Children of about six and up want to explore the house through the eyes of a vehicle: under the sofa, round the door, up at whoever is sitting at the table. We need a tracked toy tank, steered from a phone, that sends live pictures from a camera which can be raised and lowered from the phone.

It runs indoors on hard floors and carpet, among dust and hair. It must turn on the spot, since it gets into corners. With the camera low it looks along the floor; raised, it looks up at people. Hands will push the camera while it moves, and children will lean on the toy. Neither may break it. Parents change the cells, and will sometimes put one in backwards.

It is a cheap product, sold from the shelf, where price decides. Choice of processes and suppliers is open.

| Target | Value |
|---|---|
| Volume | 50,000 a year |
| Length x width, in play | 280 x 215 mm at most |
| Height in play | 220 mm at most |
| Height when set low, for furniture | 135 mm at most |
| Mass with cells | 900 g at most |
| Clearance under the belly | 12 mm at least |
| Speed | 0.25 m/s at least |
| Lens height, raised | 145 mm at least |
| View | raised: 15° or more upward; low: within 10° of level |
| Raising or lowering | 2 s at most; stays put with power off |
| Supply | household cells, 9 V nominal |
| Running power and time | 8 W, 0.3 h |
| Child leaning on the body | 100 N, no lasting damage |
| Radio | phone's 2.4 GHz WiFi, pictures across a 10 m room |
| Standards | EN 71-1, EN IEC 62115 |

**Design reasoning**

**Turning on the spot sizes the drive**

Driving straight costs little. Turning on the spot drags the tracks sideways, so I start there. The load rests on four wheels, not on the band between them. With axles 172 mm apart and track centres 165 mm apart, each contact skids at about 45°, and 0.72 of its friction pushes along the track. At the 900 g limit and a friction of 0.6, each drive wheel needs 0.6 x 8.8 N x 0.72 / 2 x 0.0366 m = 0.07 N m. A carpet that grips at 0.9 asks 0.105.

A 130-size brushed motor is the cheap choice. I count on 0.7 N mm from it continuously and 1.6 N mm at a 0.5 A limit. For 0.25 m/s with margin I want 75 rpm at the wheel, so the reduction is about 134:1. A worm would save a stage, but at some 35% efficiency it leaves 0.7 x 134 x 0.35 = 33 N mm, half of what is needed. Two spur stages need 11.6:1 each. With 10-tooth pinions of module 0.5 that means a wheel 58 mm across, and there are only 18 mm between the axle and the tub's floor. Three stages, 10:46, 10:52 and 10:56, have no wheel over 29 mm. At 73% efficiency they give 0.068 N m continuously and 0.156 at the current limit.

The last mesh carries 0.156 / 0.014 = 11 N on 4.6 mm of face, under 20 MPa at the root with a form factor of 0.25. Acetal and PA6 alternate along the train, so no gear runs on its own material.

The two motors lie back to back across the hull, ahead of the rear axle, flats up, in one split case whose joint passes through every shaft. Everything is laid in from above, then the lid goes on.

For the tracks, toothed sprockets would drive positively, but their pitch would have to match a rubber band that stretches. I drive by friction in a smooth groove, and one wheel and one flanged drum serve all four corners. The rubber band is 3 mm thick, on teeth 2 mm high, and moulded 16 mm short. Stretched 2.9%, with 33 mm² of section at 5.5 MPa, it pulls with 5.3 N and passes 0.25 N m at a friction of 0.5. No tensioner is needed.

The axles are 4 mm steel. A lean of 100 N on the middle puts 25 N on each wheel. On the idler, whose saddle ends 33 mm inboard of the track's centre, the weakest section is the step to the 3.4 mm neck: about 590 N mm / 3.9 mm³ = 150 MPa. Over a front corner one wheel takes some 75 N, which makes 460 MPa there; the band's pull, 10.5 N at right angles to it, adds only 1%. Low-carbon steel is too soft for that, so the axles are of steel hardened and tempered to class 8.8, which yields at 640 MPa. The heat treatment adds to their price.

**Getting the eye up and tilting it**

From a lens at about 105 mm to the required 145 is a 40 mm stroke. A telescopic mast wants some 20 mm of overlap as well, and above the cells there are only 49 mm to the roof. A single swinging arm fits, but the head would turn with it through 60°. A parallelogram keeps the head level, and then it never looks up. So I use a four-bar with unequal sides: a 75.2 mm arm behind and a 66.2 mm link in front. Over 60° of arm travel the lens goes from 105 to about 165 mm, and the view from 5° to 22° upward. Lowered, arm and link lie in a trough in the roof and the head sits in a shallow pocket.

The head is about 45 g, so the arm needs roughly 0.45 N x 0.075 m = 0.034 N m. A third 130 motor drives a worm and two spur stages, 587:1. Even at a quarter efficiency that gives 0.10 N m. The worm's lead angle is under 5°, so the head stays put without power.

At the current limit the same train could push 0.23 N m into the end stops, or into a hand. A ring of 24 V teeth therefore joins the last gear to the arm, pressed together by a 15 N spring. I expect it to slip at 0.14 N m greased. It also saves limit switches: at each end it ratchets until the motor is cut.

**Power and wiring**

Nine volts means six cells. A 9 V block has the voltage, but with about 2 ohm inside it loses nearly 4 V at the 1.9 A that three limited motors and the electronics can draw. Six AA cells lie abreast in the belly, in a bay 91 x 58 mm, low and between the axles. Shoulders 6 mm apart stand beside each plus contact and hold the flat end of a reversed cell off it. The door has three tabs and a captive M3 screw in a brass insert, so it needs a tool and the screw cannot get lost.

The main board sits above the bay with a bought WiFi module plugged onto it. A bought dipole aerial stands outside, clear of motors and cells, on a hinge so that it folds forward for low furniture. Six thin wires run from the head down inside the right arm half, with a loop at each pivot. Battery, motor, lamp and head leads have different plugs. The three motor plugs are alike, so a swap is possible; it does no harm, but the toy then drives wrongly. Leads to the shell are long enough to lift it 60 mm before unplugging.

**What 50,000 a year asks of the shapes**

At this number a mould for each plastic piece pays. Body, wheels, cases, arm and head are ABS; the lamps, which must pass light, and the dark cockpit panels are polycarbonate. Shell and tub are 2 mm thick and part at axle height, so the idler axles drop into saddles under caps. Cases are 1.6 mm. Ordinary walls have 0.7° of draft; edges where mould halves shut on each other, such as the end of the trough, have 3.5°. Axles and hinge pins are cold headed, and the axles then hardened and tempered; contacts are stamped from nickelled steel, springs coiled. Straight pins, screws, plugs, lamps and camera are bought.

The contacts go into the cell bay from below. The rest of the tub is filled from above: switch, pods, idlers, drive unit, boards. The lift unit is screwed under the shell's roof. The head is built on the bench on one arm half, its plug goes down through the lift case, and two screws and one pin join it to the rest. With the shell open and that plug drawn, the same three come out to service it. Then the shell closes with six screws from below, wheels go on, and tracks are stretched over them.

**Where it stands against the brief**

- Length and width: met, about 247 x 189 mm, with the aerial up or folded forward.
- Height in play: met, 194 mm at the aerial's tip.
- Height set low: met, about 120 mm with the aerial folded. Folded backward it would trail 80 mm behind the tracks and make the toy 327 mm long, so its base is set to fold it forward. The base is round and only snapped in, so a child can still twist it to fold backward; it needs a key or a drop of cement. It then lies some 4 mm beside the hump and, at 88°, an estimated 2 mm above the roof; pressed down level it has only about 0.4 mm there, and may touch.
- Mass: met by estimate, 797 g; to be weighed.
- Clearance: met, 15 mm under the switch lever.
- Speed: met by calculation, 0.28 m/s.
- Turning: the motors suffice on a hard floor, by calculation; at 797 g it asks 0.062 N m, close to the continuous 0.068, but it lasts only seconds. A gripping carpet asks 0.093, which is above the continuous rating and good for seconds only; the firmware stops a track that stays at its limit for two seconds, or above its continuous current for ten. How warm the motors get in repeated turns is to be tested. A dusty band passes 0.17 N m. One that is dusty and has also taken its set would pass about 0.07 if it were 2 mm thick, and would slip on such a carpet. The brief wants both dust and carpet, so the band is 3 mm thick and passes 0.07 x 3/2 = 0.105 N m. That is 13% to spare on guessed frictions, so an aged, dusty band must be tried on carpet. The thicker band costs rubber and pulls half as hard again on the axles. The joint between gear and axle isn't shown to hold: each output gear sits on a plain round axle by a 0.05 mm press, 4 mm long, and PA6 creeps. The axle needs a knurl or a flat there, or a sum showing that the relaxed grip still passes 0.156 N m.
- Lens height and view: met, about 165 mm; 22° raised and 5° low.
- Lift time and holding: met by calculation, 1.2 s; the worm holds.
- Pushed head: the clutch slips, but run dry it may need 0.2 N m. To be tested, along with the pinch on a finger. It yields only along the arm's swing; a push from the side, or back against the raised stop, goes straight into arm, pins, lift case and shell, whose strength must be calculated before release.
- Supply: met, 9 V.
- Power: electronics take 2.2 W and the track motors deliver 1.5 W at their shafts, so 8 W should cover running. With all three motors at their limit it is 17 W for moments. To be tested.
- Running time: 0.89 A for 0.3 h is 0.27 Ah; to be tested on alkaline cells.
- Leaning child: by calculation the axles hold, at 150 MPa for a lean on the middle and 460 MPa over a front corner, against a yield of 640. The corner load also lifts the idler's cap with 75 x 51 / 17.5 = 220 N; its 2 mm ABS land and two screws have still to be worked out. To be tested, with wheels, caps, cases and shell.
- Hair: the hubs' sleeves cover the axles to within 1.5 mm of the hull; whether hair still winds in there is to be tried.
- Radio and standards: to be tested.
- Volume: every process suits 50,000 a year. Cost is not worked out yet.

One tight spot remains. On its way down the head's tail passes the rear hump by an estimated 1.2 mm, and pivot play can take 0.7 of that. The first mouldings must confirm it. When the radio link drops, only firmware stops the motors, so it must have a proven time-out before the toy is sold; the slide switch is the one hard stop.

design.py (build123d, millimetres) builds the pieces and their assembly, and ends with product, the parts list, where each made piece names the folder of its shop programs. Its other words: bodies: what moves as one, the first standing still; joins: how the copies of a body hold; joints: a tree, each at 0 in the pose drawn; flexible: thin and springy; stops: copies that meet at the end of a range; loops: pins that close a linkage; couples: gears, screws, belts and cables; rolls: how it runs on the floor; springs: their two ends; cables: drawn only; order: each copy with the way it comes from, and how far; show: about six seconds of the product at work; along: threaded on before the wire is fixed; yearly: how many are made in a year; spec: the ratings, loads, sizes and flows of such a product; drives: what moves each axis; tools: tool points with their payload. Part 1 of 3:

FILE: design.py
"""WiFi camera tank: two rubber tracks, and a camera head that rises on a four-bar arm."""
import functools
import math

from build123d import *

# The nose points to -y, +x is the tank's left side, and the origin lies on the floor midway between the axles.

X, Y, Z = Vector(1, 0, 0), Vector(0, 1, 0), Vector(0, 0, 1)
SIDES = (1, -1)
WALL = 2.0  # shell and tub
THIN = 1.6  # cases, pods, ribs
EAR = 2.0  # lugs under screw heads
DRAFT = 0.7
SHUT = 3.5  # draft of an edge along which a mould's halves shut on each other
INNER = THIN / 2  # radius of inside corners
PILOT, CLEAR, BOSS, WELL = 2.1, 2.9, 5.6, 5.8  # for 2.6 mm tapping screws
SMALL_PILOT, SMALL_CLEAR, SMALL_BOSS, SMALL_WELL = 1.6, 2.3, 4.4, 4.3  # for 2 mm tapping screws
PIN_D, PIN_FREE, PIN_SEAT, PIN_TIGHT = 2.0, 2.15, 2.04, 1.97  # ISO 2338 pins and their moulded holes
PRESS, GLUE, LEAD = 0.05, 0.08, 0.3  # interference of a moulded hub; play of a cemented peg; lead-in of a bore
SLOT_PLAY = 0.4  # a slotted seat is so much longer than wide, and takes up the scatter between two mouldings
GEAR_PIN_L, PIVOT_PIN_L, PIN_CHAMFER = 20.0, 26.0, 0.2
LINK_PIN_L, HEAD_PIN_L, PIN_HEAD, PIN_POINT, PIN_KNURL = 18.0, 24.0, (3.0, 0.5), 0.5, 2.4  # headed pins

# Body
AXLE_Y, AXLE_Z = 86.0, 36.0
SEAM = AXLE_Z
BELLY, SIDE = 16.0, 57.5
FLOOR = BELLY + WALL
# Rings from belly to roof: half width, reach of nose and tail, their fullness, height at nose, middle and tail, rake.
BODY_RINGS = [
    (48.5, 109.5, 105.0, 17, 13, BELLY, BELLY, BELLY, 0),
    (53.8, 116.0, 111.5, 23, 17, 18.0, 18.0, 18.0, 0),
    (56.5, 120.5, 116.0, 28, 20, 24.5, 24.5, 24.5, 0),
    (SIDE, 123.3, 119.0, 30, 21, SEAM, SEAM, SEAM, 0),
    (57.1, 122.5, 118.2, 31, 21, 46.0, 48.0, 46.0, 0),
    (56.4, 119.5, 116.0, 30, 19, 55.0, 60.0, 55.0, 0),
    (54.5, 114.5, 112.5, 19, 14, 64.0, 70.0, 62.0, 0.5),
    (50.5, 108.5, 108.5, 9, 9, 71.5, 77.0, 68.5, 0.5),
    (45.0, 103.0, 104.0, 4.3, 5, 76.0, 80.0, 73.0, 0.5),
    (42.0, 99.5, 99.0, 4.0, 4.5, 83.5, 81.5, 75.0, 5.0),
    (36.0, 90.0, 90.0, 3.6, 4, 88.0, 82.8, 76.5, 6.5),
    (24.0, 68.0, 68.0, 3, 3, 89.7, 83.5, 78.0, 6.0),
    (6.0, 20.0, 20.0, 2, 2, 85.6, 83.8, 82.0, 1.8),
]
RAMP_FOOT, RAMP_SLOPE = (27.5, 82.0), 39.0  # the hump's front face: y and z of its foot, degrees
RAMP_GROOVE = (12.0, 27.0, 2.4, 0.4)  # way up the ramp, half length, width, depth
HUMP_Y, HUMP_BASE, HUMP_HALF, HUMP_TAIL, HUMP_LEAN = 25.0, 66.0, 45.0, 83.0, 16.0
HUMP_CROWN = (54.0, 104.5, 14.0, 190.0, 125.0)  # y, z and fall of the top at the ramp; radii along and across
PANEL, PANEL_ROOM, PANEL_SEAM = 1.3, 1.35, 0.5  # the seam between the panels' rear ends has room for their gates
SEAT_NOSE, SEAT_REAR, SEAT_HALF, SEAT_Z, SEAT_FALL = -57.5, -6.0, 37.5, 80.0, 4.0
SLOT_HALF, SLOT_NOSE, SLOT_OPEN, SLOT_REAR, SLOT_FLOOR, SLOT_TOP = 11.0, -48.5, 11.5, 49.5, 69.5, 110.0
TRIM_SUNK, TRIM_GAP, LENS_PROUD, GRILLE_PROUD = 1.0, 0.15, 0.2, 0.6
HEADLIGHT = [(22.5, 44.8), (27.5, 51.0), (35.0, 54.6), (54.4, 57.2), (51.7, 44.8)]  # x, z
TAIL_LIGHT = [(24.0, 44.8), (28.5, 51.3), (35.5, 54.8), (52.5, 56.5), (50.5, 44.8)]
LAMP_X, LAMP_Z, LAMP_TUBE, LAMP_HOLE = 41.0, 50.0, 7.2, 7.6
HEADLAMP_Y, TAIL_LAMP_Y = -108.4, 102.5  # where the LEDs' flanges seat
GRILLE = [(-15.7, 23.3), (15.7, 23.3), (19.5, 48.5), (-19.5, 48.5)]
GRILLE_CELL, GRILLE_RIB, GRILLE_ROWS, GRILLE_FRAME = (5.6, 1.9), 0.9, 7, 2.4
INTAKE = [(19.0, 23.5), (50.0, 23.5), (49.5, 31.6), (20.8, 31.6)]
INTAKE_SURROUND, SURROUND_SUNK = 1.1, 0.5
TRIM_PEG, TRIM_PEG_L, TRIM_TIP, TRIM_PEG_Z, GRILLE_PEGS, INTAKE_PEGS = 2.5, 6.0, 1.5, 27.6, (-9.0, 9.0), (26.0, 42.0)
POD_Z, POD_BACK, POD_LEAN = 37.5, SIDE + 0.1, 4.0
POD_OUTLINE = [(-46.5, 0), (-44.0, 11.5), (-36.5, 18.6), (-19.0, 21.5), (11.0, 17.0), (32.0, 9.4), (41.0, 3.8), (43.5, 0)]  # y, half height
POD_CROWN = (-20.0, 21.5, 0.0, 260.0, 60.0)
POD_LUGS, POD_LUG_W, POD_LUG_T, POD_SCREW_X = (-28.0, 8.0), 7.6, 1.6, 52.4
TOWERS = [(s * x, y, z) for s in SIDES for x, y, z in ((43.0, -62.0, 63.0), (43.0, 24.0, 63.0), (24.0, 106.0, 53.0))]
AERIAL_AT, AERIAL_FOOT, AERIAL_HINGE, AERIAL_TIP, AERIAL_D, AERIAL_SPIGOT = (-48.8, 92.5), 73.0, 83.0, 194.0, 9.6, 6.0
AERIAL_FINGER, AERIAL_ROOT, AERIAL_RELIEF = 0.9, 3.6, 0.6  # the spigot's snap fingers: their wall, their root's height inside the foot, the gap round them
AERIAL_GRIP = WALL + 0.15  # from the foot to the barbs, which latch under the thickest wall

# Wheels and tracks; a wheel's sizes run inward from its face
WHEEL_FACE, SPOKES = 94.5, 6
FLANGE_R, GROOVE_R, RIM_R, HUB_R = 34.8, 31.6, 29.0, 8.5
FLANGE_W, GROOVE_W, DRUM_W = 6.0, 11.6, 14.4
HUB_TOP, HUB_WELL, HUB_WEB, HUB_END, HEX_AF, HEX_L = 6.0, 12.0, 2.0, 35.5, 5.5, 7.0
DRUM_R, DRUM_RIBS, DRUM_PEGS, DRUM_PEG_R, DRUM_PEG, DRUM_COVE = 32.9, 100, 3, 26.3, 3.0, 2.2
TRACK_W, TRACK_BAND, TRACK_TOOTH, TRACK_TEETH = 11.0, 3.0, 2.0, 96
# The track drives by friction. It is of 70 Shore A, and moulded 3 short at each end and 0.6 tight on the grooves: stretched on by 16 mm
# (2.9%), it pulls with 5.3 N and passes 0.25 N m at a friction of 0.5; moulded 0.8% long and after its set, still 0.165 N m.
TRACK_SHORT = 3.0
TRACK_X = WHEEL_FACE - FLANGE_W - GROOVE_W / 2
AXLE_D, AXLE_BORE, AXLE_END, COLLAR_D = 4.0, 4.15, 29.0, 8.0
NECK_D, NECK_BORE, AXLE_STEP = 3.4, 3.55, 43.8  # the axle's inner end; gear and collar are pressed home against its step
AXLE_L = WHEEL_FACE - HUB_WELL - HUB_WEB - AXLE_END
AXLE_TAP, AXLE_TAP_DEPTH, AXLE_DRILL, AXLE_DRILL_DEPTH = 2.5, 5.2, 2.05, 6.2

# Track drive, 134:1
MODULE, PINION_TEETH, FIRST_TEETH, SECOND_TEETH, OUTPUT_TEETH = 0.5, 10, 46, 52, 56
SHIFT, BACKLASH, CENTRE_PLAY, GEAR_FACE = 0.3, 0.08, 0.05, 3.0
SECOND_Y = -(MODULE * (PINION_TEETH + OUTPUT_TEETH) / 2 + CENTRE_PLAY)  # from the rear axle
FIRST_Y = SECOND_Y - (MODULE * (PINION_TEETH + SECOND_TEETH) / 2 + CENTRE_PLAY)
MOTOR_Y = FIRST_Y - (MODULE * (PINION_TEETH + FIRST_TEETH) / 2 + CENTRE_PLAY)
MOTOR_D, MOTOR_FLATS, MOTOR_L, MOTOR_CAP, MOTOR_TABS, MOTOR_BOSS, MOTOR_SHAFT_L = 20.1, 15.1, 25.0, 5.0, 3.0, 6.1, 9.0  # 130 size
MOTOR_FACE, TRAIN_IN, TRAIN_OUT, END_PLAY = 30.0, 31.6, 48.0, 0.25
THRUST_D, RELIEF_D, RELIEF = 5.6, 4.0, 0.6  # a gear's hub bears on its rim; the vestige of its ring gate turns in a relief of the case
PIN_MIDDLE = (TRAIN_IN - RELIEF + TRAIN_OUT) / 2
PINION_X, PINION_L, FIRST_X, SECOND_X, OUTPUT_X = 32.2, 7.8, 33.5, 38.5, 42.6
OUTPUT_W = TRAIN_OUT - 0.2 - OUTPUT_X
OUTPUT_SEAT, VENT = OUTPUT_X + OUTPUT_W - AXLE_STEP, 1.2  # pinion and worm stop on the shaft's tip, behind a vent
CASE_JOINS = [(s * x, y) for s in SIDES for x, y in ((24.0, SECOND_Y), (15.0, MOTOR_Y - 14.4))]
CASE_FEET = [(s * x, y) for s in SIDES for x, y in ((27.0, MOTOR_Y - 15.4), (38.0, 20.0))]
SADDLE, SADDLE_ROOMS, SADDLE_R, CAP_SCREWS = (30.5, 50.0), ((32.5, OUTPUT_X - 2.2), (OUTPUT_X - 0.2, TRAIN_OUT)), 6.4, ((40.0, -9.2), (40.0, 9.2))
SADDLE_BORES = ((AXLE_BORE, 4.0), (NECK_BORE, 21.0))  # diameter, and reach from the outer end

# Lift: the four pivots as y, z, with the head raised
ARM_FOOT, ARM_TOP = (49.0, 74.0), (19.0, 143.0)
LINK_FOOT, LINK_TOP = (25.0, 72.0), (-3.0, 132.0)
LIFT_RANGE = (-10.6, 49.7)  # degrees forward from the pose as drawn: the arm meets the slot's end, the head's base the roof
ARM_L, LINK_L = math.dist(ARM_FOOT, ARM_TOP), math.dist(LINK_FOOT, LINK_TOP)
ARM_HALF, ARM_R, ARM_SCREWS, ARM_SCREW_Y, ARM_WINDOWS = 9.0, 5.5, (26.5, 49.0), 1.2, ((9.5, 27.0), (57.0, 69.5))
ARM_BOSSES, ARM_FORK = (8.0, 4.6), 1.2  # at foot and head; each half has one, and a fork that ends short of the other
ARM_FUNNEL = 2.5  # it leads the head's pin into the arm's eye
ARM_SOCKET, ARM_SEAT = 3.2, 2.5  # depth for the clutch disc's hexagon and its gate; x at which the shaft's tight seat begins
LINK_HALF, LINK_R, LINK_FORK = 9.3, 2.7, 5.1
# Lift gearing, 587:1
LIFT_MODULE, LIFT_PINION_TEETH, CLUTCH_TEETH, LIFT_GEAR_TEETH, WORM_GEAR_TEETH, TRAIN_FALL = 0.6, 12, 40, 44, 40, 18.0
LIFT_GEAR_AT = LIFT_MODULE * (LIFT_PINION_TEETH + CLUTCH_TEETH) / 2 + CENTRE_PLAY  # along the train from the arm's foot
WORM_GEAR_AT = LIFT_GEAR_AT + MODULE * (PINION_TEETH + LIFT_GEAR_TEETH) / 2 + CENTRE_PLAY
TRAIN = Vector(0, math.cos(math.radians(TRAIN_FALL)), -math.sin(math.radians(TRAIN_FALL)))
LIFT_AXIS = Vector(0, *ARM_FOOT)
LIFT_GEAR_AXIS, WORM_GEAR_AXIS = LIFT_AXIS + TRAIN * LIFT_GEAR_AT, LIFT_AXIS + TRAIN * WORM_GEAR_AT
LIFT_SPLIT, LIFT_IN, LIFT_OUT, LIFT_CHEEK, LIFT_GEAR_X = 9.6, 7.4, 24.6, -9.6, 19.0
LIFT_PINS = [(Vector(0, *LINK_FOOT), LIFT_CHEEK, LIFT_SPLIT), (LIFT_GEAR_AXIS, LIFT_IN, LIFT_OUT), (WORM_GEAR_AXIS, LIFT_IN, LIFT_OUT)]  # axis, and the walls it spans
PIN_GRIP = 3.6  # they are pressed so deep into the left half, and dowel the right half to it
WORM_D, WORM_LEAD, WORM_TURNS, WORM_L, WORM_START, WORM_PLAY = 6.0, math.pi * MODULE, 4, 15.0, 2.2, 0.07
LIFT_MOTOR = WORM_GEAR_AXIS + Vector(LIFT_SPLIT, (MODULE * WORM_GEAR_TEETH + WORM_D) / 2 + CENTRE_PLAY, -12.6)
LIFT_SHAFT_D, LIFT_BORE, LIFT_SHAFT, LIFT_COLLAR, LIFT_COLLAR_D = 3.0, 3.15, (-12.0, 28.0), (23.2, 24.4), 7.0
LIFT_TIP_D, LIFT_TIP_BORE, LIFT_STEP = 2.0, 2.15, -7.0  # the shaft's step stops in the arm's foot, and so sets the clutch spring
CLUTCH_X, CLUTCH_W, CLUTCH_WEB, CLUTCH_HEX = 12.0, 4.2, 2.4, 6.4
DOGS, DOG_FLANK, DOG_RING, DOG_X, DOG_H = 24, 35.0, (4.0, 7.5), 11.5, 0.55  # V teeth: degrees to the face, radii, middle plane, depth of mesh
CLUTCH_ROOM = 1.2  # the clutch gear can slide this far along its shaft
SPRING_WIRE, SPRING_D, SPRING_COILS, SPRING_FREE = 0.8, 7.0, 4, 12.8  # 15 N in mesh and 17 N on the crests: greased, the clutch slips at 0.14 N m
SPRING_L = LIFT_COLLAR[0] - CLUTCH_X - CLUTCH_WEB
LIFT_JOINS = [(33.0, 62.4), (57.0, 53.6), (LIFT_MOTOR.Y + 8.6, 62.0), (LIFT_MOTOR.Y - 14.4, 36.0)]  # y, z
LIFT_EARS, LIFT_EAR_Z = [(-17.0, 49.0), (-1.0, 66.0), (31.0, 46.0)], 80.0

# Head, in its own frame: the visor's lower edge lies in z = 0 and ends at y = 0
HEAD_AT, HEAD_PITCH = (60.5, 115.5), 22.0
HEAD = Location((0, *HEAD_AT), (-HEAD_PITCH, 0, 0))
HEAD_NOSE, HEAD_HALF, HEAD_WAIST, HEAD_FULL = -85.0, 40.0, -12.0, 3.6
HEAD_TAIL = 44.0  # lowered, the rear face lies parallel to the hump's ramp; the gap has room for the play of the four pivots
NOSE_LEAN, CHEEK_LEAN, VISOR_WALL, CAP_WALL, CAP_RIM = 26.0, 11.0, 2.3, 1.5, 1.05
BAND_NOSE, BAND_TAIL, BAND_LEAN = 6.5, 2.5, 3.0  # the visor's upright lower band: its heights, degrees
CAP_PROUD, CAP_ROUND, CAP_TAIL = 2.6, 2.0, 24.2  # the white roof stands above the dark band, on the head and on the hump
HEAD_CROWN = (-50.0, 28.9, 1.5, 480.0, 140.0)
HEAD_PIVOT, HEAD_LUG = ((HEAD.inverse() * Location((0, *p))).position for p in (ARM_TOP, LINK_TOP))
CHIN_DEPTH, CHIN_REAR, HEAD_SLOT, HEAD_CHEEK = 3.2, -39.0, (-56.0, 10.5), 12.2
HEAD_SCREWS, HEAD_TOWER = [(s * x, y) for s in SIDES for x, y in ((21.0, -55.0), (24.0, -12.0))], 15.0
LENS_Z, LENS_Y, LENS_RING_D, LENS_RING_W, LENS_SLEEVE, BARREL_D = 16.3, -81.0, 14.0, 1.5, 10.2, 17.0
LENS_APERTURE, LENS_DISH, LENS_LIP = 7.0, 1.0, 1.9
CAMERA_Y, CAMERA_BOARD, CAMERA_LENS = -62.5, (30.0, 20.0, 1.0), 8.0
MINI_PITCH, MINI_H, MINI_DEPTH, MINI_SEAT, MINI_GRIP = 1.25, 3.4, 4.2, 3.2, 1.6  # the camera's sockets and plugs (Molex PicoBlade)
LOOM_X, LOOM_PITCH, LOOM_SOCKET_Z, LAMP_SOCKET_Z = -3.0, 0.9, 16.0, 23.6
LOOM_GRIP = (-57.0, 3.6, 1.3)  # the fork that pinches the head's wires: y, z of the wires, width of its slot
HEAD_LAMP_X, HEAD_LAMP_Y, HEAD_GATE_Y = 15.3, -68.6, -2.5
LAMP_PAD, LAMP_PAD_TOP = 3.8, 25.0  # a pad walls each lamp's recess in: its reach from the lamp, and the z at which it has run out into the visor

# Battery bay for six AA cells (IEC LR6), switch and boards
CELL_D, CELL_L, CELL_PITCH, CELLS = 14.3, 50.3, 15.0, 6
BAY_Y, BAY_HALF_X, BAY_HALF_Y, BAY_ROOF, DOOR = -19.0, 45.4, 28.8, 32.8, 2.0
CELL_Z = (BELLY + DOOR + BAY_ROOF) / 2
CELL_XS = [((CELLS - 1) / 2 - k) * CELL_PITCH for k in range(CELLS)]
CELL_WAYS = [(-1) ** k for k in range(CELLS)]  # 1: the plus end lies to the rear
DOOR_LEDGE, DOOR_REAR, DOOR_TABS, DOOR_TAB_W, DOOR_RIB = 1.1, BAY_Y + BAY_HALF_Y + 3.5, (-30.0, 0.0, 30.0), 14.0, (1.3, 4.0)
DOOR_SCREW_Y, DOOR_CUP, DOOR_WELL, DOOR_WELL_DEPTH, DOOR_CUP_H = DOOR_REAR + 4.0, 4.8, 6.0, 2.5, 4.0
DOOR_SCREW_D, DOOR_SCREW_L, DOOR_NECK_D, DOOR_NECK_L = 3.0, 10.0, 2.3, 5.5  # captive screw: driven home once, it has a retaining washer on its neck
INSERT_D, INSERT_L, INSERT_TOP, RETAINER_D, RETAINER_T = 4.0, 4.0, 28.0, 6.4, 0.3
RETAINER_Z = BELLY + DOOR_CUP_H + RETAINER_T + 0.1  # the floor of its pocket
NAIL_NOTCH = (14.0, 26.0, 3.3)  # from x to x, depth
CONTACT_T, CONTACT_H, CONTACT_EDGE, CONTACT_R = 0.3, 14.3, 1.05, 0.15
CONTACT_Z = BAY_ROOF - CONTACT_H
BARB, BARB_AT = 0.36, 12.0  # on each edge of a contact; they bite into the bay's ribs
DOME_D, DOME_H, PLUS_GAP = 2.1, 0.9, 6.0  # only a cell's pip reaches the dome between the shoulders
COIL_WIRE, COIL_D, COIL_TURNS, COIL_FREE = 0.6, 5.2, 5, 8.5  # 4.3 N on the shortest cell, 7.7 N on the longest
COIL_L = 2 * (BAY_HALF_Y - CONTACT_T) - DOME_H - CELL_L
CONTACT_PILOT, TAG_W, TAG_H, TAG_HOLE = 1.6, 3.0, 6.0, 1.2
SWITCH_AT, SWITCH_SCREWS, SWITCH_TRAVEL = Vector(0, -64.0, 22.0), (-9.3, 9.3), 4.0
BOARD_AT, BOARD_SIZE, BOARD_T = Vector(0, BAY_Y, 40.0), (70.0, 50.0), 1.6
BOARD_HOLES = [(a * 31.0, b * 21.0) for a in SIDES for b in SIDES]
# No lead fits a socket of another kind: the battery has a JST XH, the motors a JST PH of two ways, the lamps one of three with the middle one empty, the head one of six.
JST = {"PH": (2.0, 1.95, 4.5, 6.0, 8.0), "XH": (2.5, 2.45, 5.75, 7.0, 9.8)}  # pitch, end past the last pin, depth, height of the socket and of its plug
SOCKETS = {"battery": ((12.0, -20.5), "XH", 2), "headlights": ((-12.0, -20.5), "PH", 3), "tail lights": ((-12.5, 20.5), "PH", 3), "head": ((0.0, 20.5), "PH", 6),
           "left motor": ((21.5, 20.5), "PH", 2), "lift motor": ((12.5, 20.5), "PH", 2), "right motor": ((-21.5, 20.5), "PH", 2)}  # place, series, ways
MODULE_SIZE, MODULE_ROWS, HEADER_PINS, HEADER_PITCH, HEADER_H, HEADER_BAR = (45.0, 30.0, 1.0), (-20.3, 20.3), 6, 2.54, 8.5, 2.5


# ---------------------------------------------------------------- features

def tan(degrees):
    return math.tan(math.radians(degrees))


def peg(at, way, d, length, draft=0.0):
    """A round boss or hole of diameter d at its root, narrowing by the draft."""
    seat = Plane(origin=at, z_dir=way)
    return Solid.make_cone(d / 2, d / 2 - length * tan(draft), length, seat) if draft else Solid.make_cylinder(d / 2, length, seat)


def drawn(face, way, draft=0.0):
    """A face extruded along a vector, narrowing by the draft."""
    if not draft:
        return Solid.extrude(face, way)
    on = Plane(origin=face.center(), z_dir=way)
    flat = on.to_local_coords(face)
    prism = Solid.extrude_taper(flat if flat.normal_at().Z > 0 else -flat, Z * way.length, draft)
    return on.from_local_coords(prism if prism.center().Z > 0 else prism.mirror(Plane.XY))


def outline(points, on=Plane.XY, r=0.0):
    """A polygon on a plane, with corners of radius r."""
    with BuildSketch() as sketch:
        Polygon(*points, align=None)
        if r:
            fillet(sketch.vertices(), r)
    return on * sketch.face()


def slab(x0, x1, y0, y1, z0, z1, draft=0.0, r=0.0, on=Plane.XY):
    """A rib, pad or pocket that has these sizes at z0 and narrows toward z1."""
    (x0, x1), (y0, y1) = sorted((x0, x1)), sorted((y0, y1))
    return drawn(outline([(x0, y0), (x1, y0), (x1, y1), (x0, y1)], on.offset(z0), r), on.z_dir * (z1 - z0), draft)


def hexagon(across_flats, on):
    return outline([(across_flats / math.sqrt(3) * math.cos(k * math.pi / 3), across_flats / math.sqrt(3) * math.sin(k * math.pi / 3)) for k in range(6)], on)


def capsule(circles, on=Plane.XY):
    """The outline stretched round circles (place, radius) that lie in a row along x."""
    leans = [math.acos((a[1] - b[1]) / (b[0] - a[0])) for a, b in zip(circles, circles[1:])]
    spot = lambda k, turn: Vector(circles[k][0] + circles[k][1] * math.cos(turn), circles[k][1] * math.sin(turn))
    arc = lambda k, a, b: Edge.make_three_point_arc(spot(k, a), spot(k, (a + b) / 2), spot(k, b))
    edges = [arc(0, leans[0], 2 * math.pi - leans[0]), arc(-1, -leans[-1], leans[-1])]
    for s in SIDES:
        edges += [Edge.make_line(spot(k, s * lean), spot(k + 1, s * lean)) for k, lean in enumerate(leans)]
        edges += [arc(k + 1, s * a, s * b) for k, (a, b) in enumerate(zip(leans, leans[1:]))]
    return on * Face(Wire.combine(edges)[0])


def turned(points, r=0.0):
    """A section of (radius, z) points revolved about z."""
    return Solid.revolve(outline(points, Plane.XZ, r), 360, Axis.Z)


def bore(at, way, d, length, lead=LEAD):
    """A hole with a lead-in at its mouth."""
    return Plane(origin=at, z_dir=way) * turned([(0, 0), (d / 2 + lead, 0), (d / 2, lead), (d / 2, length), (0, length)])


def slot_mouth(at, way, along, d):
    """The outline of a slotted seat, d wide."""
    return capsule([(-SLOT_PLAY / 2, d / 2), (SLOT_PLAY / 2, d / 2)], Plane(origin=at, x_dir=along, z_dir=way))


def rounded(body, r, *ways, joint=None):
    """A body with a radius round the end that looks each way; edges in the joint face, a plane, stay sharp."""
    ends = [body.faces().sort_by(Axis((0, 0, 0), way))[-1] for way in ways]
    return body.fillet(r, [e for end in ends for e in end.edges() if not joint or abs(joint.to_local_coords(e @ 0.5).Z) > 0.01])


def coil(d, wire, length):
    """The room that a fitted coil spring takes."""
    with BuildPart() as spring:
        with BuildSketch():
            Circle(d / 2)
            Circle(d / 2 - wire, mode=Mode.SUBTRACT)
        extrude(amount=length)
    return spring.part


def beyond(at, way, reach=400.0):
    """All that lies on one side of a plane."""
    return slab(-reach / 2, reach / 2, -reach / 2, reach / 2, 0, reach, on=Plane(origin=at, z_dir=way))


def lying(section, x0, x1):
    """The upper half of a y-z section, run from x0 to x1, with drafted ends."""
    return (drawn(section.moved(Location((-70, 0, 0))), X * 140) & slab(x0, x1, -90, 90, 0, 20, DRAFT)).solid()


def disc(y, z, d):
    """A circle across x."""
    return Face(Wire.make_circle(d / 2, Plane(origin=(0, y, z), x_dir=Y, z_dir=X)))


def ear(root, hole, z=0.0):
    """A flat lug from a wall out to a screw."""
    way = Vector(*hole) - Vector(*root)
    return drawn(capsule([(0, 3.2), (way.length, 3.2)], Plane(origin=(*root, z), x_dir=way, z_dir=Z)), Z * EAR)


def meets(body, at, way):
    """Where a line from a point leaves a body."""
    return max((p for face in body.faces() for p, _ in face.find_intersection_points(Axis(at, way))), key=lambda p: p.dot(way))


def pilot(at, way, d, length):
    """A tapping screw's hole, a little over d at its mouth and narrowing so that its pin draws."""
    return peg(at, way, d + 0.08, length, DRAFT)


def pilot_to_roof(body, at, d):
    """A screw's hole in a post, cored up to the wall that the post hangs from."""
    top = min(meets(body, Vector(at) + way * d / 2, Z).Z for way in (X, -X, Y, -Y))
    return pilot(at, Z, d, top - at[2] + 0.2)


def teeth(module, count, shift, z0, z1, turn=0.0):
    """Involute teeth of 20 degrees; the first points along x, turned on by so many pitches."""
    pitch, rise = module * count / 2, math.radians(20)
    base, tip, root = pitch * math.cos(rise), pitch + module * (1 + shift), pitch - module * (1.25 - shift)
    involute = lambda angle: math.tan(angle) - angle
    half = lambda r: (math.pi / 2 + 2 * shift * math.tan(rise)) / count - BACKLASH / 4 / pitch + involute(rise) - involute(math.acos(min(base / r, 1)))
    spot = lambda k, r, s: Vector(r, 0, z0).rotate(Axis.Z, 360 * (k + turn) / count + s * math.degrees(half(r)))
    low, edges = max(base, root), []
    for k in range(count):
        for s in SIDES:
            edges.append(Edge.make_three_point_arc(spot(k, low, s), spot(k, (low + tip) / 2, s), spot(k, tip, s)))
            if root < low:
                edges.append(Edge.make_line(spot(k, root, s), spot(k, low, s)))
        edges += [Edge.make_line(spot(k, tip, -1), spot(k, tip, 1)), Edge.make_line(spot(k, root, 1), spot(k + 1, root, -1))]
    return drawn(Face(Wire.combine(edges, 1e-6)[0]), Z * (z1 - z0))


# ---------------------------------------------------------------- the sculpted forms

def ring_point(row, turn):
    """The point of a body ring that lies at an angle from the tail."""
    half, nose, tail, full_nose, full_tail, z_nose, z_mid, z_tail, rake = row
    across, along = math.sin(turn), math.cos(turn)
    reach, full, end, power = (tail, full_tail, z_tail + rake, 4) if along > 0 else (nose, full_nose, z_nose - rake, 6)
    r = 1.0 / max(abs(across), abs(along))
    for _ in range(20):
        u, v = (r * across) ** 2, abs(r * along) ** full
        r -= r * (u + v - 1) / (2 * u + full * v)
    return Vector(half * r * across, reach * r * along, z_mid - rake * r * along + (end - z_mid) * abs(r * along) ** power)


def blended(rows, count):
    """Rings at even steps on curves through the given ones, as a function of their number 0 to count - 1."""
    steps = [sum((ring_point(b, k * math.pi / 16) - ring_point(a, k * math.pi / 16)).length for k in range(17)) for a, b in zip(rows, rows[1:])]
    rates = [[(v - u) / h for u, v in zip(a, b)] for a, b, h in zip(rows, rows[1:], steps)]
    slopes = [rates[0], *([2 * p * q / (p + q) if p * q > 0 else 0 for p, q in zip(a, b)] for a, b in zip(rates, rates[1:])), rates[-1]]

    def row(i):
        s, k = i * sum(steps) / (count - 1), 0
        while k < len(steps) - 1 and s > steps[k]:
            s, k = s - steps[k], k + 1
        t, h = s / steps[k], steps[k]
        return [(1 + 2 * t) * (1 - t) ** 2 * a + t * (1 - t) ** 2 * h * p + t * t * (3 - 2 * t) * b + t * t * (t - 1) * h * q
                for a, b, p, q in zip(rows[k], rows[k + 1], slopes[k], slopes[k + 1])]
    return row


@functools.cache
def hull_grid(rings=36, points=72):
    """Points of the body's skin, each with the way inward."""
    row, grid = blended(BODY_RINGS, rings), []
    turns = [t + 0.14 * math.sin(4 * t) for t in (2 * math.pi * k / points for k in range(points))]
    for i in range(rings):
        here, below, above = row(i), row(i - 0.3), row(i + 0.3)
        inward = lambda t: (ring_point(here, t + 0.01) - ring_point(here, t - 0.01)).cross(ring_point(above, t) - ring_point(below, t)).normalized()
        grid.append([(ring_point(here, t), Z if i == 0 else -Z if i == rings - 1 else inward(t)) for t in turns])
    return grid


@functools.cache
def hull(inset=0.0):
    """The body's outer form, or the room that lies so much further in."""
    return Solid.make_loft([Wire([Edge.make_spline([p + way * inset for p, way in ring], periodic=True, parameters=list(range(len(ring) + 1)))]) for ring in hull_grid()])


def crown(y, z, fall, along, across, inset=0.0):
    """All that lies under a roof which is arched both ways and passes through y, z, falling to the rear."""
    centre = Vector(0, y, z) - Vector(0, tan(fall), 1).normalized() * along
    start = Plane(origin=centre, x_dir=X, z_dir=-Y).rotated((-fall + math.degrees(75 / along), 0, 0))
    edge = along - across + math.sqrt((across - inset) ** 2 - 55 ** 2)
    with BuildSketch() as section:
        with BuildLine():
            ThreePointArc((-55, edge), (0, along - inset), (55, edge))
            Polyline((55, edge), (55, along - 75), (-55, along - 75), (-55, edge))
        make_face()
    return Solid.revolve(start * section.face(), math.degrees(170 / along), Axis(centre, -X))


def canopy_points(z, half, waist, end, full, run_on):
    """Plan of head, hump or seat: a rounded end, and sides that run straight on from the waist."""
    reach = abs(end - waist)
    curve = [ring_point((half, reach, reach, full, full, z, z, z, 0), math.pi * (0.5 - k / 20)) for k in range(21)]
    sides = [[Vector(s * half, waist + (run_on - waist) * k / 5, z) for k in range(5, 0, -1)] for s in SIDES]
    return sides[0] + [Vector(p.X, waist + math.copysign(p.Y, end - waist), z) for p in curve] + sides[1][::-1]


def canopy(points):
    return Wire([Edge.make_spline(points, parameters=list(range(len(points)))), Edge.make_line(points[-1], points[0])])


def ramp(inset=0.0):
    """All that lies in front of the hump's sloping face."""
    out = Vector(0, -tan(RAMP_SLOPE), 1).normalized()
    return beyond(Vector(0, *RAMP_FOOT) - out * inset, out)


def ramp_groove():
    up, half, wide, deep = RAMP_GROOVE
    face = Plane(origin=(0, *RAMP_FOOT), x_dir=X, z_dir=(0, -tan(RAMP_SLOPE), 1))
    return slab(-half, half, up - wide / 2, up + wide / 2, 0.1, -deep, 45, on=face)


def hump_sides(inset=0.0):
    lean = lambda h: inset + h * tan(HUMP_LEAN)
    return Solid.make_loft([canopy(canopy_points(HUMP_BASE + h, HUMP_HALF - lean(h), HUMP_Y, HUMP_Y + HUMP_TAIL - lean(h), 2.4, -10)) for h in (0, 45)], ruled=True)


def hump(inset, side_inset):
    """The fixed rear end of the cockpit."""
    form = (hump_sides(side_inset) & crown(*HUMP_CROWN, inset)).solid()
    if not inset:
        form = form.fillet(CAP_ROUND, [max((e for e in form.edges() if e.bounding_box().max.Z > HUMP_BASE + 10), key=lambda e: e.length)])
    return form.cut(ramp(inset)).solid()


def seat(grown=0.0):
    """The shallow pocket in the mound that takes the lowered head."""
    floor = Plane(origin=(0, SEAT_REAR, SEAT_Z - grown), x_dir=X, z_dir=(0, tan(SEAT_FALL), 1))
    rings = [floor * canopy(canopy_points(h, SEAT_HALF + grown + h * 0.3, 0, SEAT_NOSE - SEAT_REAR - grown - h * 0.3, 2.8, 30)) for h in (0, 14)]
    pocket = Solid.make_loft(rings, ruled=True)
    if not grown:
        pocket = pocket.fillet(INNER, [pocket.edges().filter_by(GeomType.LINE, reverse=True).sort_by(Axis.Z)[0]])
    return pocket.cut(beyond((0, SEAT_REAR + grown * 0.35, SEAT_Z - grown), (0, 0.6, -0.8))).solid()


def roof_slot(grown=0.0):
    """The trough in which link and arm lie."""
    return rounded(slab(-SLOT_HALF - grown, SLOT_HALF + grown, SLOT_NOSE - grown, SLOT_REAR, SLOT_TOP, SLOT_FLOOR - grown, DRAFT), WALL / 2 + grown, -Z)


def trough_end():
    """All that lies behind the leaning end of the trough, where the roof opens for link and arm."""
    return beyond((0, SLOT_OPEN, SLOT_FLOOR), (0, 1, -tan(SHUT)))


@functools.cache
def body_form(inset=0.0):
    """The body with its hump, the aerial's pad and the head's seat."""
    pad = peg((*AERIAL_AT, AERIAL_FOOT - inset), -Z, 11.2 - 1.7 * inset, 22, -DRAFT * 2)
    return hull(inset).fuse(hump(inset, PANEL_ROOM + inset), pad).cut(seat(inset)).solid()


def visor_sides(inset=0.0, low=-6.0):
    """Leaning sides that break, along a crease, into an upright band."""
    plan = lambda h, less=inset: canopy_points(h, HEAD_HALF - less - h * tan(CHEEK_LEAN), HEAD_WAIST, HEAD_NOSE + less * 1.1 + h * tan(NOSE_LEAN), HEAD_FULL, 34)
    heights = [BAND_TAIL + (BAND_NOSE - BAND_TAIL) * p.Y / HEAD_NOSE for p in plan(0, 0)]
    crease = [plan(h)[k] for k, h in enumerate(heights)]
    foot = [plan(h, inset - (h - low) * tan(BAND_LEAN))[k] - Z * (h - low) for k, h in enumerate(heights)]
    return Solid.make_loft([canopy(ring) for ring in (foot, crease, plan(36))], ruled=True)


def head_tail(inset=0.0):
    """All that lies behind the head's sloping rear face."""
    out = Vector(0, tan(HEAD_TAIL), -1).normalized()
    return beyond(-out * inset, out)


def cap_plan(inset):
    """An upright prism that follows the visor's top edge."""
    y0, z0, fall, along, across = HEAD_CROWN
    plan = lambda h: canopy_points(0, HEAD_HALF - inset - h * tan(CHEEK_LEAN), HEAD_WAIST, HEAD_NOSE + inset + h * tan(NOSE_LEAN), HEAD_FULL, 34)
    height = lambda p: z0 - (p.Y - y0) * tan(fall) - (p.Y - y0) ** 2 / 2 / along - p.X ** 2 / 2 / across
    return drawn(Face(canopy([plan(height(plan(height(p))[k]))[k] for k, p in enumerate(plan(25))])), Z * 40)


def chin(inset=0.0, top=0.5):
    """The bulge under the front of the head."""
    plan = lambda h: canopy_points(h, HEAD_HALF - 6 - inset + h * 0.4, HEAD_WAIST, HEAD_NOSE + 8 + inset - h * 0.4, HEAD_FULL, 10)
    form = Solid.make_loft([canopy(plan(h)) for h in (inset - CHIN_DEPTH, top)], ruled=True)
    return form.cut(beyond((0, CHIN_REAR - inset, 0), (0, 1, -0.3))).solid()


def pod_form(inset=0.0, low=0.0):
    """A teardrop with leaning sides and a domed face."""
    (nose, _), (tail, _), high = POD_OUTLINE[0], POD_OUTLINE[-1], max(h for _, h in POD_OUTLINE)
    rings = []
    for z in (low, 25):
        less = inset + z * tan(POD_LEAN)
        side = [(h * (1 - less / high), nose + less + (y - nose) * (1 - 2.8 * less / (tail - nose))) for y, h in POD_OUTLINE]
        rings.append(Wire([Edge.make_spline([Vector(x, y, z) for x, y in side + [(-x, y) for x, y in side[-2:0:-1]]], periodic=True)]))
    return (Solid.make_loft(rings, ruled=True) & crown(*POD_CROWN, inset)).solid()


def through_end(face, end):
    """An x-z outline run through the nose (end = -1) or the tail (1)."""
    return drawn(face.moved(Location((0, end * 92, 0))), Y * end * 45)


def trim_outline(points, side=1, less=0.0):
    """Outline of a lamp (five points, the first three an arc), the grille or an intake."""
    points = [(side * x, z) for x, z in points]
    with BuildSketch() as sketch:
        with BuildLine():
            if len(points) == 5:
                ThreePointArc(*points[:3])
                Polyline(*points[2:], points[0])
            else:
                Polyline(*points, close=True)
        make_face()
        if less:
            offset(amount=-less, kind=Kind.INTERSECTION)
        fillet([v for v in sketch.vertices() if len(points) == 4 or math.dist((v.X, v.Y), points[2]) > 1], 0.7)
    return Plane.XZ * sketch.face()


def skin(prism, proud, sunk):
    """The part of a prism that lies between two layers of the body's skin."""
    return (hull(-proud) & prism).cut(hull(sunk))


def recess(points, side, end):
    return through_end(trim_outline(points, side), end).cut(hull(TRIM_SUNK))


# ---------------------------------------------------------------- body

def lamp_holes(end):
    return [peg((s * LAMP_X, end * 104, LAMP_Z), Y * end, LAMP_HOLE, 25) for s in SIDES]


def peg_holes():
    return [peg((x, -109, TRIM_PEG_Z), -Y, TRIM_PEG + GLUE, 20) for x in (*GRILLE_PEGS, *(s * x for s in SIDES for x in INTAKE_PEGS))]


def seam_notches():
    """Where the axles and the pods' lugs pass between shell and tub."""
    return [*(peg((s * 51, y, AXLE_Z), X * s, AXLE_D + 1.4, 9) for s in SIDES for y in (-AXLE_Y, AXLE_Y)),
            *(slab(s * 54, s * 60, y - POD_LUG_W / 2 - 0.4, y + POD_LUG_W / 2 + 0.4, SEAM, POD_Z + POD_LUG_T / 2 + 0.3, DRAFT) for s in SIDES for y in POD_LUGS)]


def make_shell():
    posts = [*TOWERS, *((x, y, LIFT_EAR_Z) for x, y in LIFT_EARS)]
    with BuildPart() as room:
        add(body_form(WALL))
        fillet(room.edges().filter_by(lambda e: e.length > 30 and (e @ 0.5).Z > SEAT_Z + 4 and (e @ 0.5).Y > SEAT_REAR), WALL / 2)  # inside the hump
        fillet(room.edges().filter_by(lambda e: e.length > 30 and (e @ 0.5).Y < 0 and ((e @ 0.5).Y > SEAT_REAR / 2 or (e @ 0.5).Z > SEAT_Z + 6)), 0.3 * WALL)  # round the seat
        add(roof_slot(WALL).cut(trough_end()), mode=Mode.SUBTRACT)
        fillet(room.edges(Select.NEW).filter_by(lambda e: e.length > 10 and min((e @ 0).Z, (e @ 1).Z) > SLOT_FLOOR + 4 and (e @ 0.5).Y < SLOT_OPEN - 1), WALL / 2)
        add([peg(at, Z, BOSS, 30, -DRAFT) for at in posts], mode=Mode.SUBTRACT)  # for the tub and the lift unit
        fillet(room.edges(Select.NEW), WALL / 4)
    with BuildPart() as shell:
        add(body_form())
        fillet(shell.edges().filter_by(lambda e: e.length > 60 and (e @ 0.5).Y > SLOT_REAR and HUMP_BASE < (e @ 0.5).Z < SEAT_Z), INNER)  # the hump's foot, behind the panels
        add(beyond((0, 0, SEAM), -Z), mode=Mode.SUBTRACT)
        add(room.part, mode=Mode.SUBTRACT)
        add([roof_slot(), ramp_groove()], mode=Mode.SUBTRACT)
        add([pilot_to_roof(body_form(WALL), at, PILOT) for at in posts], mode=Mode.SUBTRACT)
        add([recess(GRILLE, 1, -1), *(recess(points, s, end) for points, end in ((HEADLIGHT, -1), (TAIL_LIGHT, 1)) for s in SIDES)], mode=Mode.SUBTRACT)
        add([*lamp_holes(-1), *lamp_holes(1), *seam_notches()], mode=Mode.SUBTRACT)
        add(peg((*AERIAL_AT, AERIAL_FOOT + 1), -Z, AERIAL_SPIGOT + 0.1, WALL + 2), mode=Mode.SUBTRACT)
    return shell.part


def bay(grown=0.0):
    """The room for the cells, open to the belly."""
    lean = (BAY_ROOF - BELLY + 1) * tan(DRAFT) + grown
    room = slab(-BAY_HALF_X - lean, BAY_HALF_X + lean, BAY_Y - BAY_HALF_Y - lean, BAY_Y + BAY_HALF_Y + lean, BELLY - 1, BAY_ROOF + grown, DRAFT)
    return room.fillet(INNER + grown, room.edges().group_by(Axis.Z)[-1].filter_by(Axis.Y))  # the contacts seat in the other two corners


def door_outline(grown, z0, z1):
    """The door's plate and its screw lug."""
    x, front = BAY_HALF_X + DOOR_LEDGE + grown, BAY_Y - BAY_HALF_Y - DOOR_LEDGE - grown
    lug = drawn(capsule([(-9, DOOR_CUP + 6 + grown), (0, DOOR_CUP + grown)], Plane(origin=(0, DOOR_SCREW_Y, z0), x_dir=Y, z_dir=Z)), Z * (z1 - z0))
    return slab(-x, x, front, DOOR_REAR + grown, z0, z1, r=1).fuse(lug)


def nail_notch(grown=0.0):
    """It reaches under the door's rear edge."""
    left, right, deep = NAIL_NOTCH
    return slab(left - grown, right + grown, DOOR_REAR - 1.5 - grown, DOOR_REAR + 3.7 + grown, BELLY - 1, BELLY + deep + grown, 2)


def door_seat(grown=0.0):
    """What the belly gives up for the door: its recess, the notches for its tabs and for a fingernail, the pockets for its screw and washer."""
    front, screw, half = BAY_Y - BAY_HALF_Y, Vector(0, DOOR_SCREW_Y, BELLY), DOOR_TAB_W / 2 + 0.4
    return [door_outline(0.2 + grown, BELLY - 1, BELLY + DOOR + grown), nail_notch(grown),
            *(slab(x - half, x + half, front - 5.6, front + 0.5, BELLY - 1, FLOOR + 2.3, DRAFT) for x in DOOR_TABS),
            peg(screw, Z, 2 * (DOOR_CUP + 0.15 + grown), DOOR_CUP_H + grown, 2), peg(screw, Z, RETAINER_D + 0.5 + 2 * grown, RETAINER_Z - BELLY + grown, 1)]


def tower_bores(grown=0.0):
    return [peg((x, y, z - WALL + grown), -Z, WELL + 2 * grown, z - BELLY + grown, -DRAFT) for x, y, z in TOWERS]


def contact_edges(end):
    """Where the contacts on the front (-1) or rear wall (1) of the bay begin and end."""
    return [k * CELL_PITCH for k in ((-3, -2, 0, 2, 3) if end > 0 else (-3, -1, 1, 3))]


def plus_shoulders():
    """Beside each plus contact: they keep the flat end of a reversed cell off its dome."""
    return [slab(x + s * PLUS_GAP / 2, x + s * (CELL_PITCH / 2 - 0.1), BAY_Y + way * (BAY_HALF_Y - 0.6), BAY_Y + way * (BAY_HALF_Y - 1.85), BAY_ROOF + 0.5, CELL_Z + 1, DRAFT)
            for x, way in zip(CELL_XS, CELL_WAYS) for s in SIDES]


def polarity_marks():
    """A plus and a minus, sunk in the bay's roof over each cell."""
    bar = lambda x, y, a, b: slab(x - a, x + a, y - b, y + b, BAY_ROOF - 0.1, BAY_ROOF + 0.3)
    return [bar(x, BAY_Y + end * way * 19, *size) for x, way in zip(CELL_XS, CELL_WAYS) for end, size in ((1, (3, 0.6)), (1, (0.6, 3)), (-1, (3, 0.6)))]


def saddle_room(x0, x1):
    room = slab(x0, x1, -AXLE_Y - SADDLE_R + THIN, -AXLE_Y + SADDLE_R - THIN, AXLE_Z, FLOOR + 0.3, DRAFT)
    return room.fillet(INNER, room.edges().filter_by(lambda e: (e @ 0.5).Z < AXLE_Z - 1))


def floor_ramp():
    """It eases the step at the edge of the tub's floor."""
    half, nose = BODY_RINGS[0][:2]
    edge = lambda out, z: Wire([Edge.make_spline([Vector(p.X * (1 + out / half), p.Y * (1 + out / nose), z) for p, _ in hull_grid()[0]], periodic=True)])
    return slab(-2 * SIDE, 2 * SIDE, -2 * AXLE_Y, 2 * AXLE_Y, FLOOR - 0.3, FLOOR + 0.55).cut(Solid.make_loft([edge(-4, FLOOR - 0.4), edge(1, FLOOR + 0.6)], ruled=True))

def make_tub():
    low, rear = BELLY + 1, BAY_Y + BAY_HALF_Y
    stands = [(x, AXLE_Y + y, AXLE_Z - EAR) for x, y in CASE_FEET] + [(s * x, y - AXLE_Y, AXLE_Z) for s in SIDES for x, y in CAP_SCREWS]
    pod_posts = [(s * POD_SCREW_X, y, POD_Z - POD_LUG_T / 2 - 0.06) for s in SIDES for y in POD_LUGS]
    board_posts = [BOARD_AT + Vector(x, y) for x, y in BOARD_HOLES]
    switch_posts = [SWITCH_AT + X * x for x in SWITCH_SCREWS]
    sill = slab(-SIDE - 3, SIDE + 3, BAY_Y - BAY_HALF_Y - DOOR_LEDGE - THIN - 0.5, DOOR_REAR + THIN + 0.5, low, FLOOR + THIN)  # over the door's recess, from wall to wall
    ledge = sill.fuse(door_outline(THIN + 0.5, low, FLOOR + THIN), nail_notch(THIN))
    towers = [peg((x, y, z + 1.2), -Z, WELL + 2 * THIN, z - low + 1.2, -DRAFT) for x, y, z in TOWERS]
    saddles = [slab(s * (SADDLE[0] - 0.2), s * (SADDLE[1] + 0.2), -AXLE_Y - SADDLE_R - 0.2, -AXLE_Y + SADDLE_R + 0.2, low, AXLE_Z, DRAFT) for s in SIDES]
    pillars = [peg(at, -Z, BOSS + 0.4, at[2] - low, -DRAFT) for at in stands]
    posts = [peg(at, -Z, BOSS, 6, -DRAFT) for at in board_posts] + [peg(at, -Z, SMALL_BOSS, at.Z - low, -DRAFT) for at in switch_posts]
    with BuildPart() as fittings:  # the floor and all that stands on it, with rounded roots
        add(slab(-2 * SIDE, 2 * SIDE, -2 * AXLE_Y, 2 * AXLE_Y, 0, FLOOR))
        for features in (ledge, bay(THIN), towers, saddles + pillars, posts):
            add(features)
            fillet(fittings.edges(Select.NEW).filter_by(lambda e: e.is_closed or (e @ 0.5).Z < FLOOR + 2 * THIN), INNER)
        add([peg((0, DOOR_SCREW_Y, low), Z, 2 * (DOOR_CUP + THIN + 0.15), DOOR_CUP_H + THIN - 1, 2), peg((0, DOOR_SCREW_Y, INSERT_TOP), -Z, 2 * INSERT_D + 0.4, 8, -5)])
        add([peg(at, -Z, BOSS - 0.4, at[2] - low, -1) for at in pod_posts] + [slab(x, math.copysign(SIDE, x), y - 2.5, y + 2.5, low, SEAM, 1) for x, y, _ in pod_posts])
        add(floor_ramp())
    with BuildPart() as room:
        add(hull(WALL))
        add(fittings.part, mode=Mode.SUBTRACT)
    with BuildPart() as tub:
        add(hull())
        add(beyond((0, 0, SEAM), Z), mode=Mode.SUBTRACT)
        add(room.part, mode=Mode.SUBTRACT)
        add(fittings.part & beyond((0, 0, SEAM), Z))
        add([bay(), *door_seat(), *tower_bores()], mode=Mode.SUBTRACT)
        for end in SIDES:  # T-shaped ribs hold the contacts to the walls
            wall = BAY_Y + end * BAY_HALF_Y
            for x in contact_edges(end):
                add([slab(x - 0.85, x + 0.85, wall + end, wall - end * 1.7, BAY_ROOF + 0.5, FLOOR + 2.4, DRAFT),
                     slab(max(x - 2.4, -BAY_HALF_X - 0.6), min(x + 2.4, BAY_HALF_X + 0.6), wall - end * 0.6, wall - end * 1.85, BAY_ROOF + 0.5, FLOOR + 2.4, DRAFT)])
        add(plus_shoulders())
        add(polarity_marks(), mode=Mode.SUBTRACT)
        add([slab(k * CELL_PITCH - 0.9, k * CELL_PITCH + 0.9, BAY_Y - 16, BAY_Y + 16, BAY_ROOF + 0.5, BAY_ROOF - 4.2, 3) for k in range(-2, 3)])
        fillet(tub.edges(Select.NEW), INNER / 2)
        add([slab(s * 2.5 * CELL_PITCH - 1.9, s * 2.5 * CELL_PITCH + 1.9, rear - 1.0, rear, BAY_ROOF - 1, BAY_ROOF + 3) for s in SIDES], mode=Mode.SUBTRACT)  # for the solder tags
        add([peg((x, y, z), Z, BOSS + 0.25, 2) for x, y, z in TOWERS] + [peg((x, y, z - 3), Z, CLEAR, 4) for x, y, z in TOWERS], mode=Mode.SUBTRACT)
        add([pilot(at, -Z, PILOT, at[2] - FLOOR - 1.8) for at in stands + pod_posts] + [pilot(at, -Z, PILOT, 6.1) for at in board_posts], mode=Mode.SUBTRACT)
        add([peg(at, -Z, SMALL_PILOT, at.Z - low - 0.5) for at in switch_posts], mode=Mode.SUBTRACT)
        add([bore((0, DOOR_SCREW_Y, INSERT_TOP), -Z, INSERT_D - PRESS, INSERT_L), peg((0, DOOR_SCREW_Y, BELLY), Z, DOOR_SCREW_D + 0.3, 10)], mode=Mode.SUBTRACT)  # the screw draws the insert onto a shoulder
        add(slab(SWITCH_AT.X - 4.5, SWITCH_AT.X + 4.5, SWITCH_AT.Y - 2, SWITCH_AT.Y + 2, BELLY - 1, FLOOR + 1, r=0.5), mode=Mode.SUBTRACT)
        for s in SIDES:
            add([saddle_room(s * x0, s * x1) for x0, x1 in SADDLE_ROOMS], mode=Mode.SUBTRACT)
            add([peg((s * (SADDLE[1] + 0.4), -AXLE_Y, AXLE_Z), X * -s, d, length) for d, length in SADDLE_BORES], mode=Mode.SUBTRACT)
        add([recess(GRILLE, 1, -1), *(recess(INTAKE, s, -1) for s in SIDES)], mode=Mode.SUBTRACT)
        add([through_end(trim_outline(INTAKE, s, -INTAKE_SURROUND), -1).cut(hull(SURROUND_SUNK)) for s in SIDES], mode=Mode.SUBTRACT)
        add([*peg_holes(), *seam_notches()], mode=Mode.SUBTRACT)
    return tub.part


def make_battery_door():
    front, inside, screw, (rib, high) = BAY_Y - BAY_HALF_Y, BELLY + DOOR, Vector(0, DOOR_SCREW_Y, BELLY), DOOR_RIB
    with BuildPart() as door:
        add(door_outline(0, BELLY, inside))
        for x in DOOR_TABS:  # cranked tabs hook over the floor
            add(drawn(outline([(front, BELLY), (front - 5.3, BELLY), (front - 5.2, FLOOR + 0.1), (front - 7.2, FLOOR + 0.1), (front - 7.2, FLOOR + 1.9),
                               (front - 3.3, FLOOR + 1.9), (front - 3.2, inside), (front, inside)], Plane.YZ.offset(x - DOOR_TAB_W / 2)), X * DOOR_TAB_W))
        add([slab(k * CELL_PITCH - rib / 2, k * CELL_PITCH + rib / 2, front + 2.6, BAY_Y + BAY_HALF_Y - 3.2, inside, inside + high, 1) for k in range(-2, 3)])  # between the cells
        add(peg(screw + Z, Z, 2 * DOOR_CUP - 0.3, DOOR_CUP_H - 1, 2))
        add([peg(screw, Z, DOOR_WELL, DOOR_WELL_DEPTH), peg(screw, Z, DOOR_SCREW_D + 0.3, DOOR_CUP_H)], mode=Mode.SUBTRACT)
        add([slab(-9, 9, y, y + 1.2, BELLY - 1, BELLY + 0.4) for y in (-3, 0, 3)], mode=Mode.SUBTRACT)  # thumb grip
    return door.part


def pod_holes(length):
    return [peg((-POD_LUG_T, y, POD_SCREW_X - POD_BACK), X, CLEAR, length) for y in POD_LUGS]


def make_side_pod():
    tip = POD_SCREW_X - POD_BACK - 3.4
    with BuildPart() as pod:
        add(pod_form())
        fillet([e for e in pod.edges() if e.bounding_box().min.Z > 5], 2.0)
        add(rounded(pod_form(THIN, -1), INNER, Z), mode=Mode.SUBTRACT)
        lugs = [slab(-POD_LUG_T / 2, POD_LUG_T / 2, y - POD_LUG_W / 2, y + POD_LUG_W / 2, tip, 24, -0.55) for y in POD_LUGS]
        add(Compound(lugs) & crown(*POD_CROWN, THIN / 2))  # they reach in through the seam
        add(Compound([slab(-25, 25, y - 0.35, y + 0.35, 0.1, 24, -0.55) for y in POD_LUGS]) & pod_form(THIN / 2, -1))  # a bulkhead braces each lug
        add(pod_holes(2 * POD_LUG_T), mode=Mode.SUBTRACT)
    return pod.part


def panel_end():
    return beyond((PANEL_SEAM / 2, 0, HUMP_BASE), (-1, 0, tan(DRAFT)))


@functools.cache
def make_left_panel():
    with BuildPart() as panel:
        add(hump_sides() & crown(*HUMP_CROWN, CAP_PROUD))
        add([ramp(), hump_sides(PANEL), panel_end(), beyond((0, RAMP_FOOT[0] - 0.8, RAMP_FOOT[1]), (0, -1, tan(5)))], mode=Mode.SUBTRACT)
        add(hull(-0.05), mode=Mode.SUBTRACT)
        chamfer(panel.edges(Select.NEW).filter_by(lambda e: e.length > 60).sort_by(SortBy.LENGTH)[0], 0.6)  # clears the radius at the hump's foot
    return panel.part


def make_right_panel():
    return mirror(make_left_panel(), Plane.YZ)


@functools.cache
def lamp_lens(end):
    points, seat_y = (HEADLIGHT, HEADLAMP_Y) if end < 0 else (TAIL_LIGHT, TAIL_LAMP_Y)
    at = Vector(LAMP_X, seat_y, LAMP_Z)
    with BuildPart() as lens:
        add(skin(through_end(trim_outline(points, 1, TRIM_GAP), end), LENS_PROUD, TRIM_SUNK - 0.02))
        add(peg(at, Y * end, LAMP_TUBE - 0.1, 16, -1).cut(peg(at, Y * end, 5.2, 17, DRAFT)) & hull(0.5))  # socket for a 5 mm LED
    return lens.part


def make_left_headlight():
    return lamp_lens(-1)


def make_right_headlight():
    return mirror(lamp_lens(-1), Plane.YZ)


def make_left_tail_light():
    return lamp_lens(1)


def make_right_tail_light():
    return mirror(lamp_lens(1), Plane.YZ)


def peg_tip(x):
    return meets(hull(), (x, 0, TRIM_PEG_Z), -Y) + Y * TRIM_PEG_L


def trim_pegs(places):
    """Pegs with tapered tips, which stand free inside the nose."""
    shoulders = [peg_tip(x) - Y * TRIM_TIP for x in places]
    return [*(peg(at, -Y, TRIM_PEG, TRIM_PEG_L) & hull(0.7) for at in shoulders), *(peg(at, Y, TRIM_PEG, TRIM_TIP, 10) for at in shoulders)]


def make_grille():
    (low_half, low), (high_half, high), (w, h) = GRILLE[1], GRILLE[2], GRILLE_CELL
    cells = []
    for row in range(GRILLE_ROWS):
        z = (low + high) / 2 + (row - (GRILLE_ROWS - 1) / 2) * (h + GRILLE_RIB)
        edge = low_half + (high_half - low_half) * (z - low) / (high - low) - GRILLE_FRAME
        for k in range(-3, 3 + row % 2):
            x = (k + (0 if row % 2 else 0.5)) * (w + GRILLE_RIB)
            a, b = max(x - w / 2, -edge), min(x + w / 2, edge)
            if b - a > 2.2:
                cells.append(outline([(a, z), (a + 0.7, z - h / 2), (b - 0.7, z - h / 2), (b, z), (b - 0.7, z + h / 2), (a + 0.7, z + h / 2)], Plane.XZ))
    with BuildPart() as grille:
        add(skin(through_end(trim_outline(GRILLE, 1, TRIM_GAP), -1), GRILLE_PROUD, TRIM_SUNK - 0.02))
        add(Compound([through_end(cell, -1) for cell in cells]).cut(hull()), mode=Mode.SUBTRACT)  # honeycomb
        add(trim_pegs(GRILLE_PEGS))
    return grille.part


@functools.cache
def make_left_intake():
    with BuildPart() as intake:
        add(skin(through_end(trim_outline(INTAKE, 1, TRIM_GAP), -1), GRILLE_PROUD - 0.2, TRIM_SUNK - 0.02))
        add(through_end(trim_outline(INTAKE, 1, 1.4), -1).cut(hull()), mode=Mode.SUBTRACT)
        add(trim_pegs(INTAKE_PEGS))
    return intake.part


def make_right_intake():
    return mirror(make_left_intake(), Plane.YZ)


# ---------------------------------------------------------------- wheels and tracks

def dish(down=0.0):
    """Section of the spokes' face, from hub to rim."""
    return [(HUB_R + 2, -10.4 - down), (RIM_R + 1, -2.6 - down)]
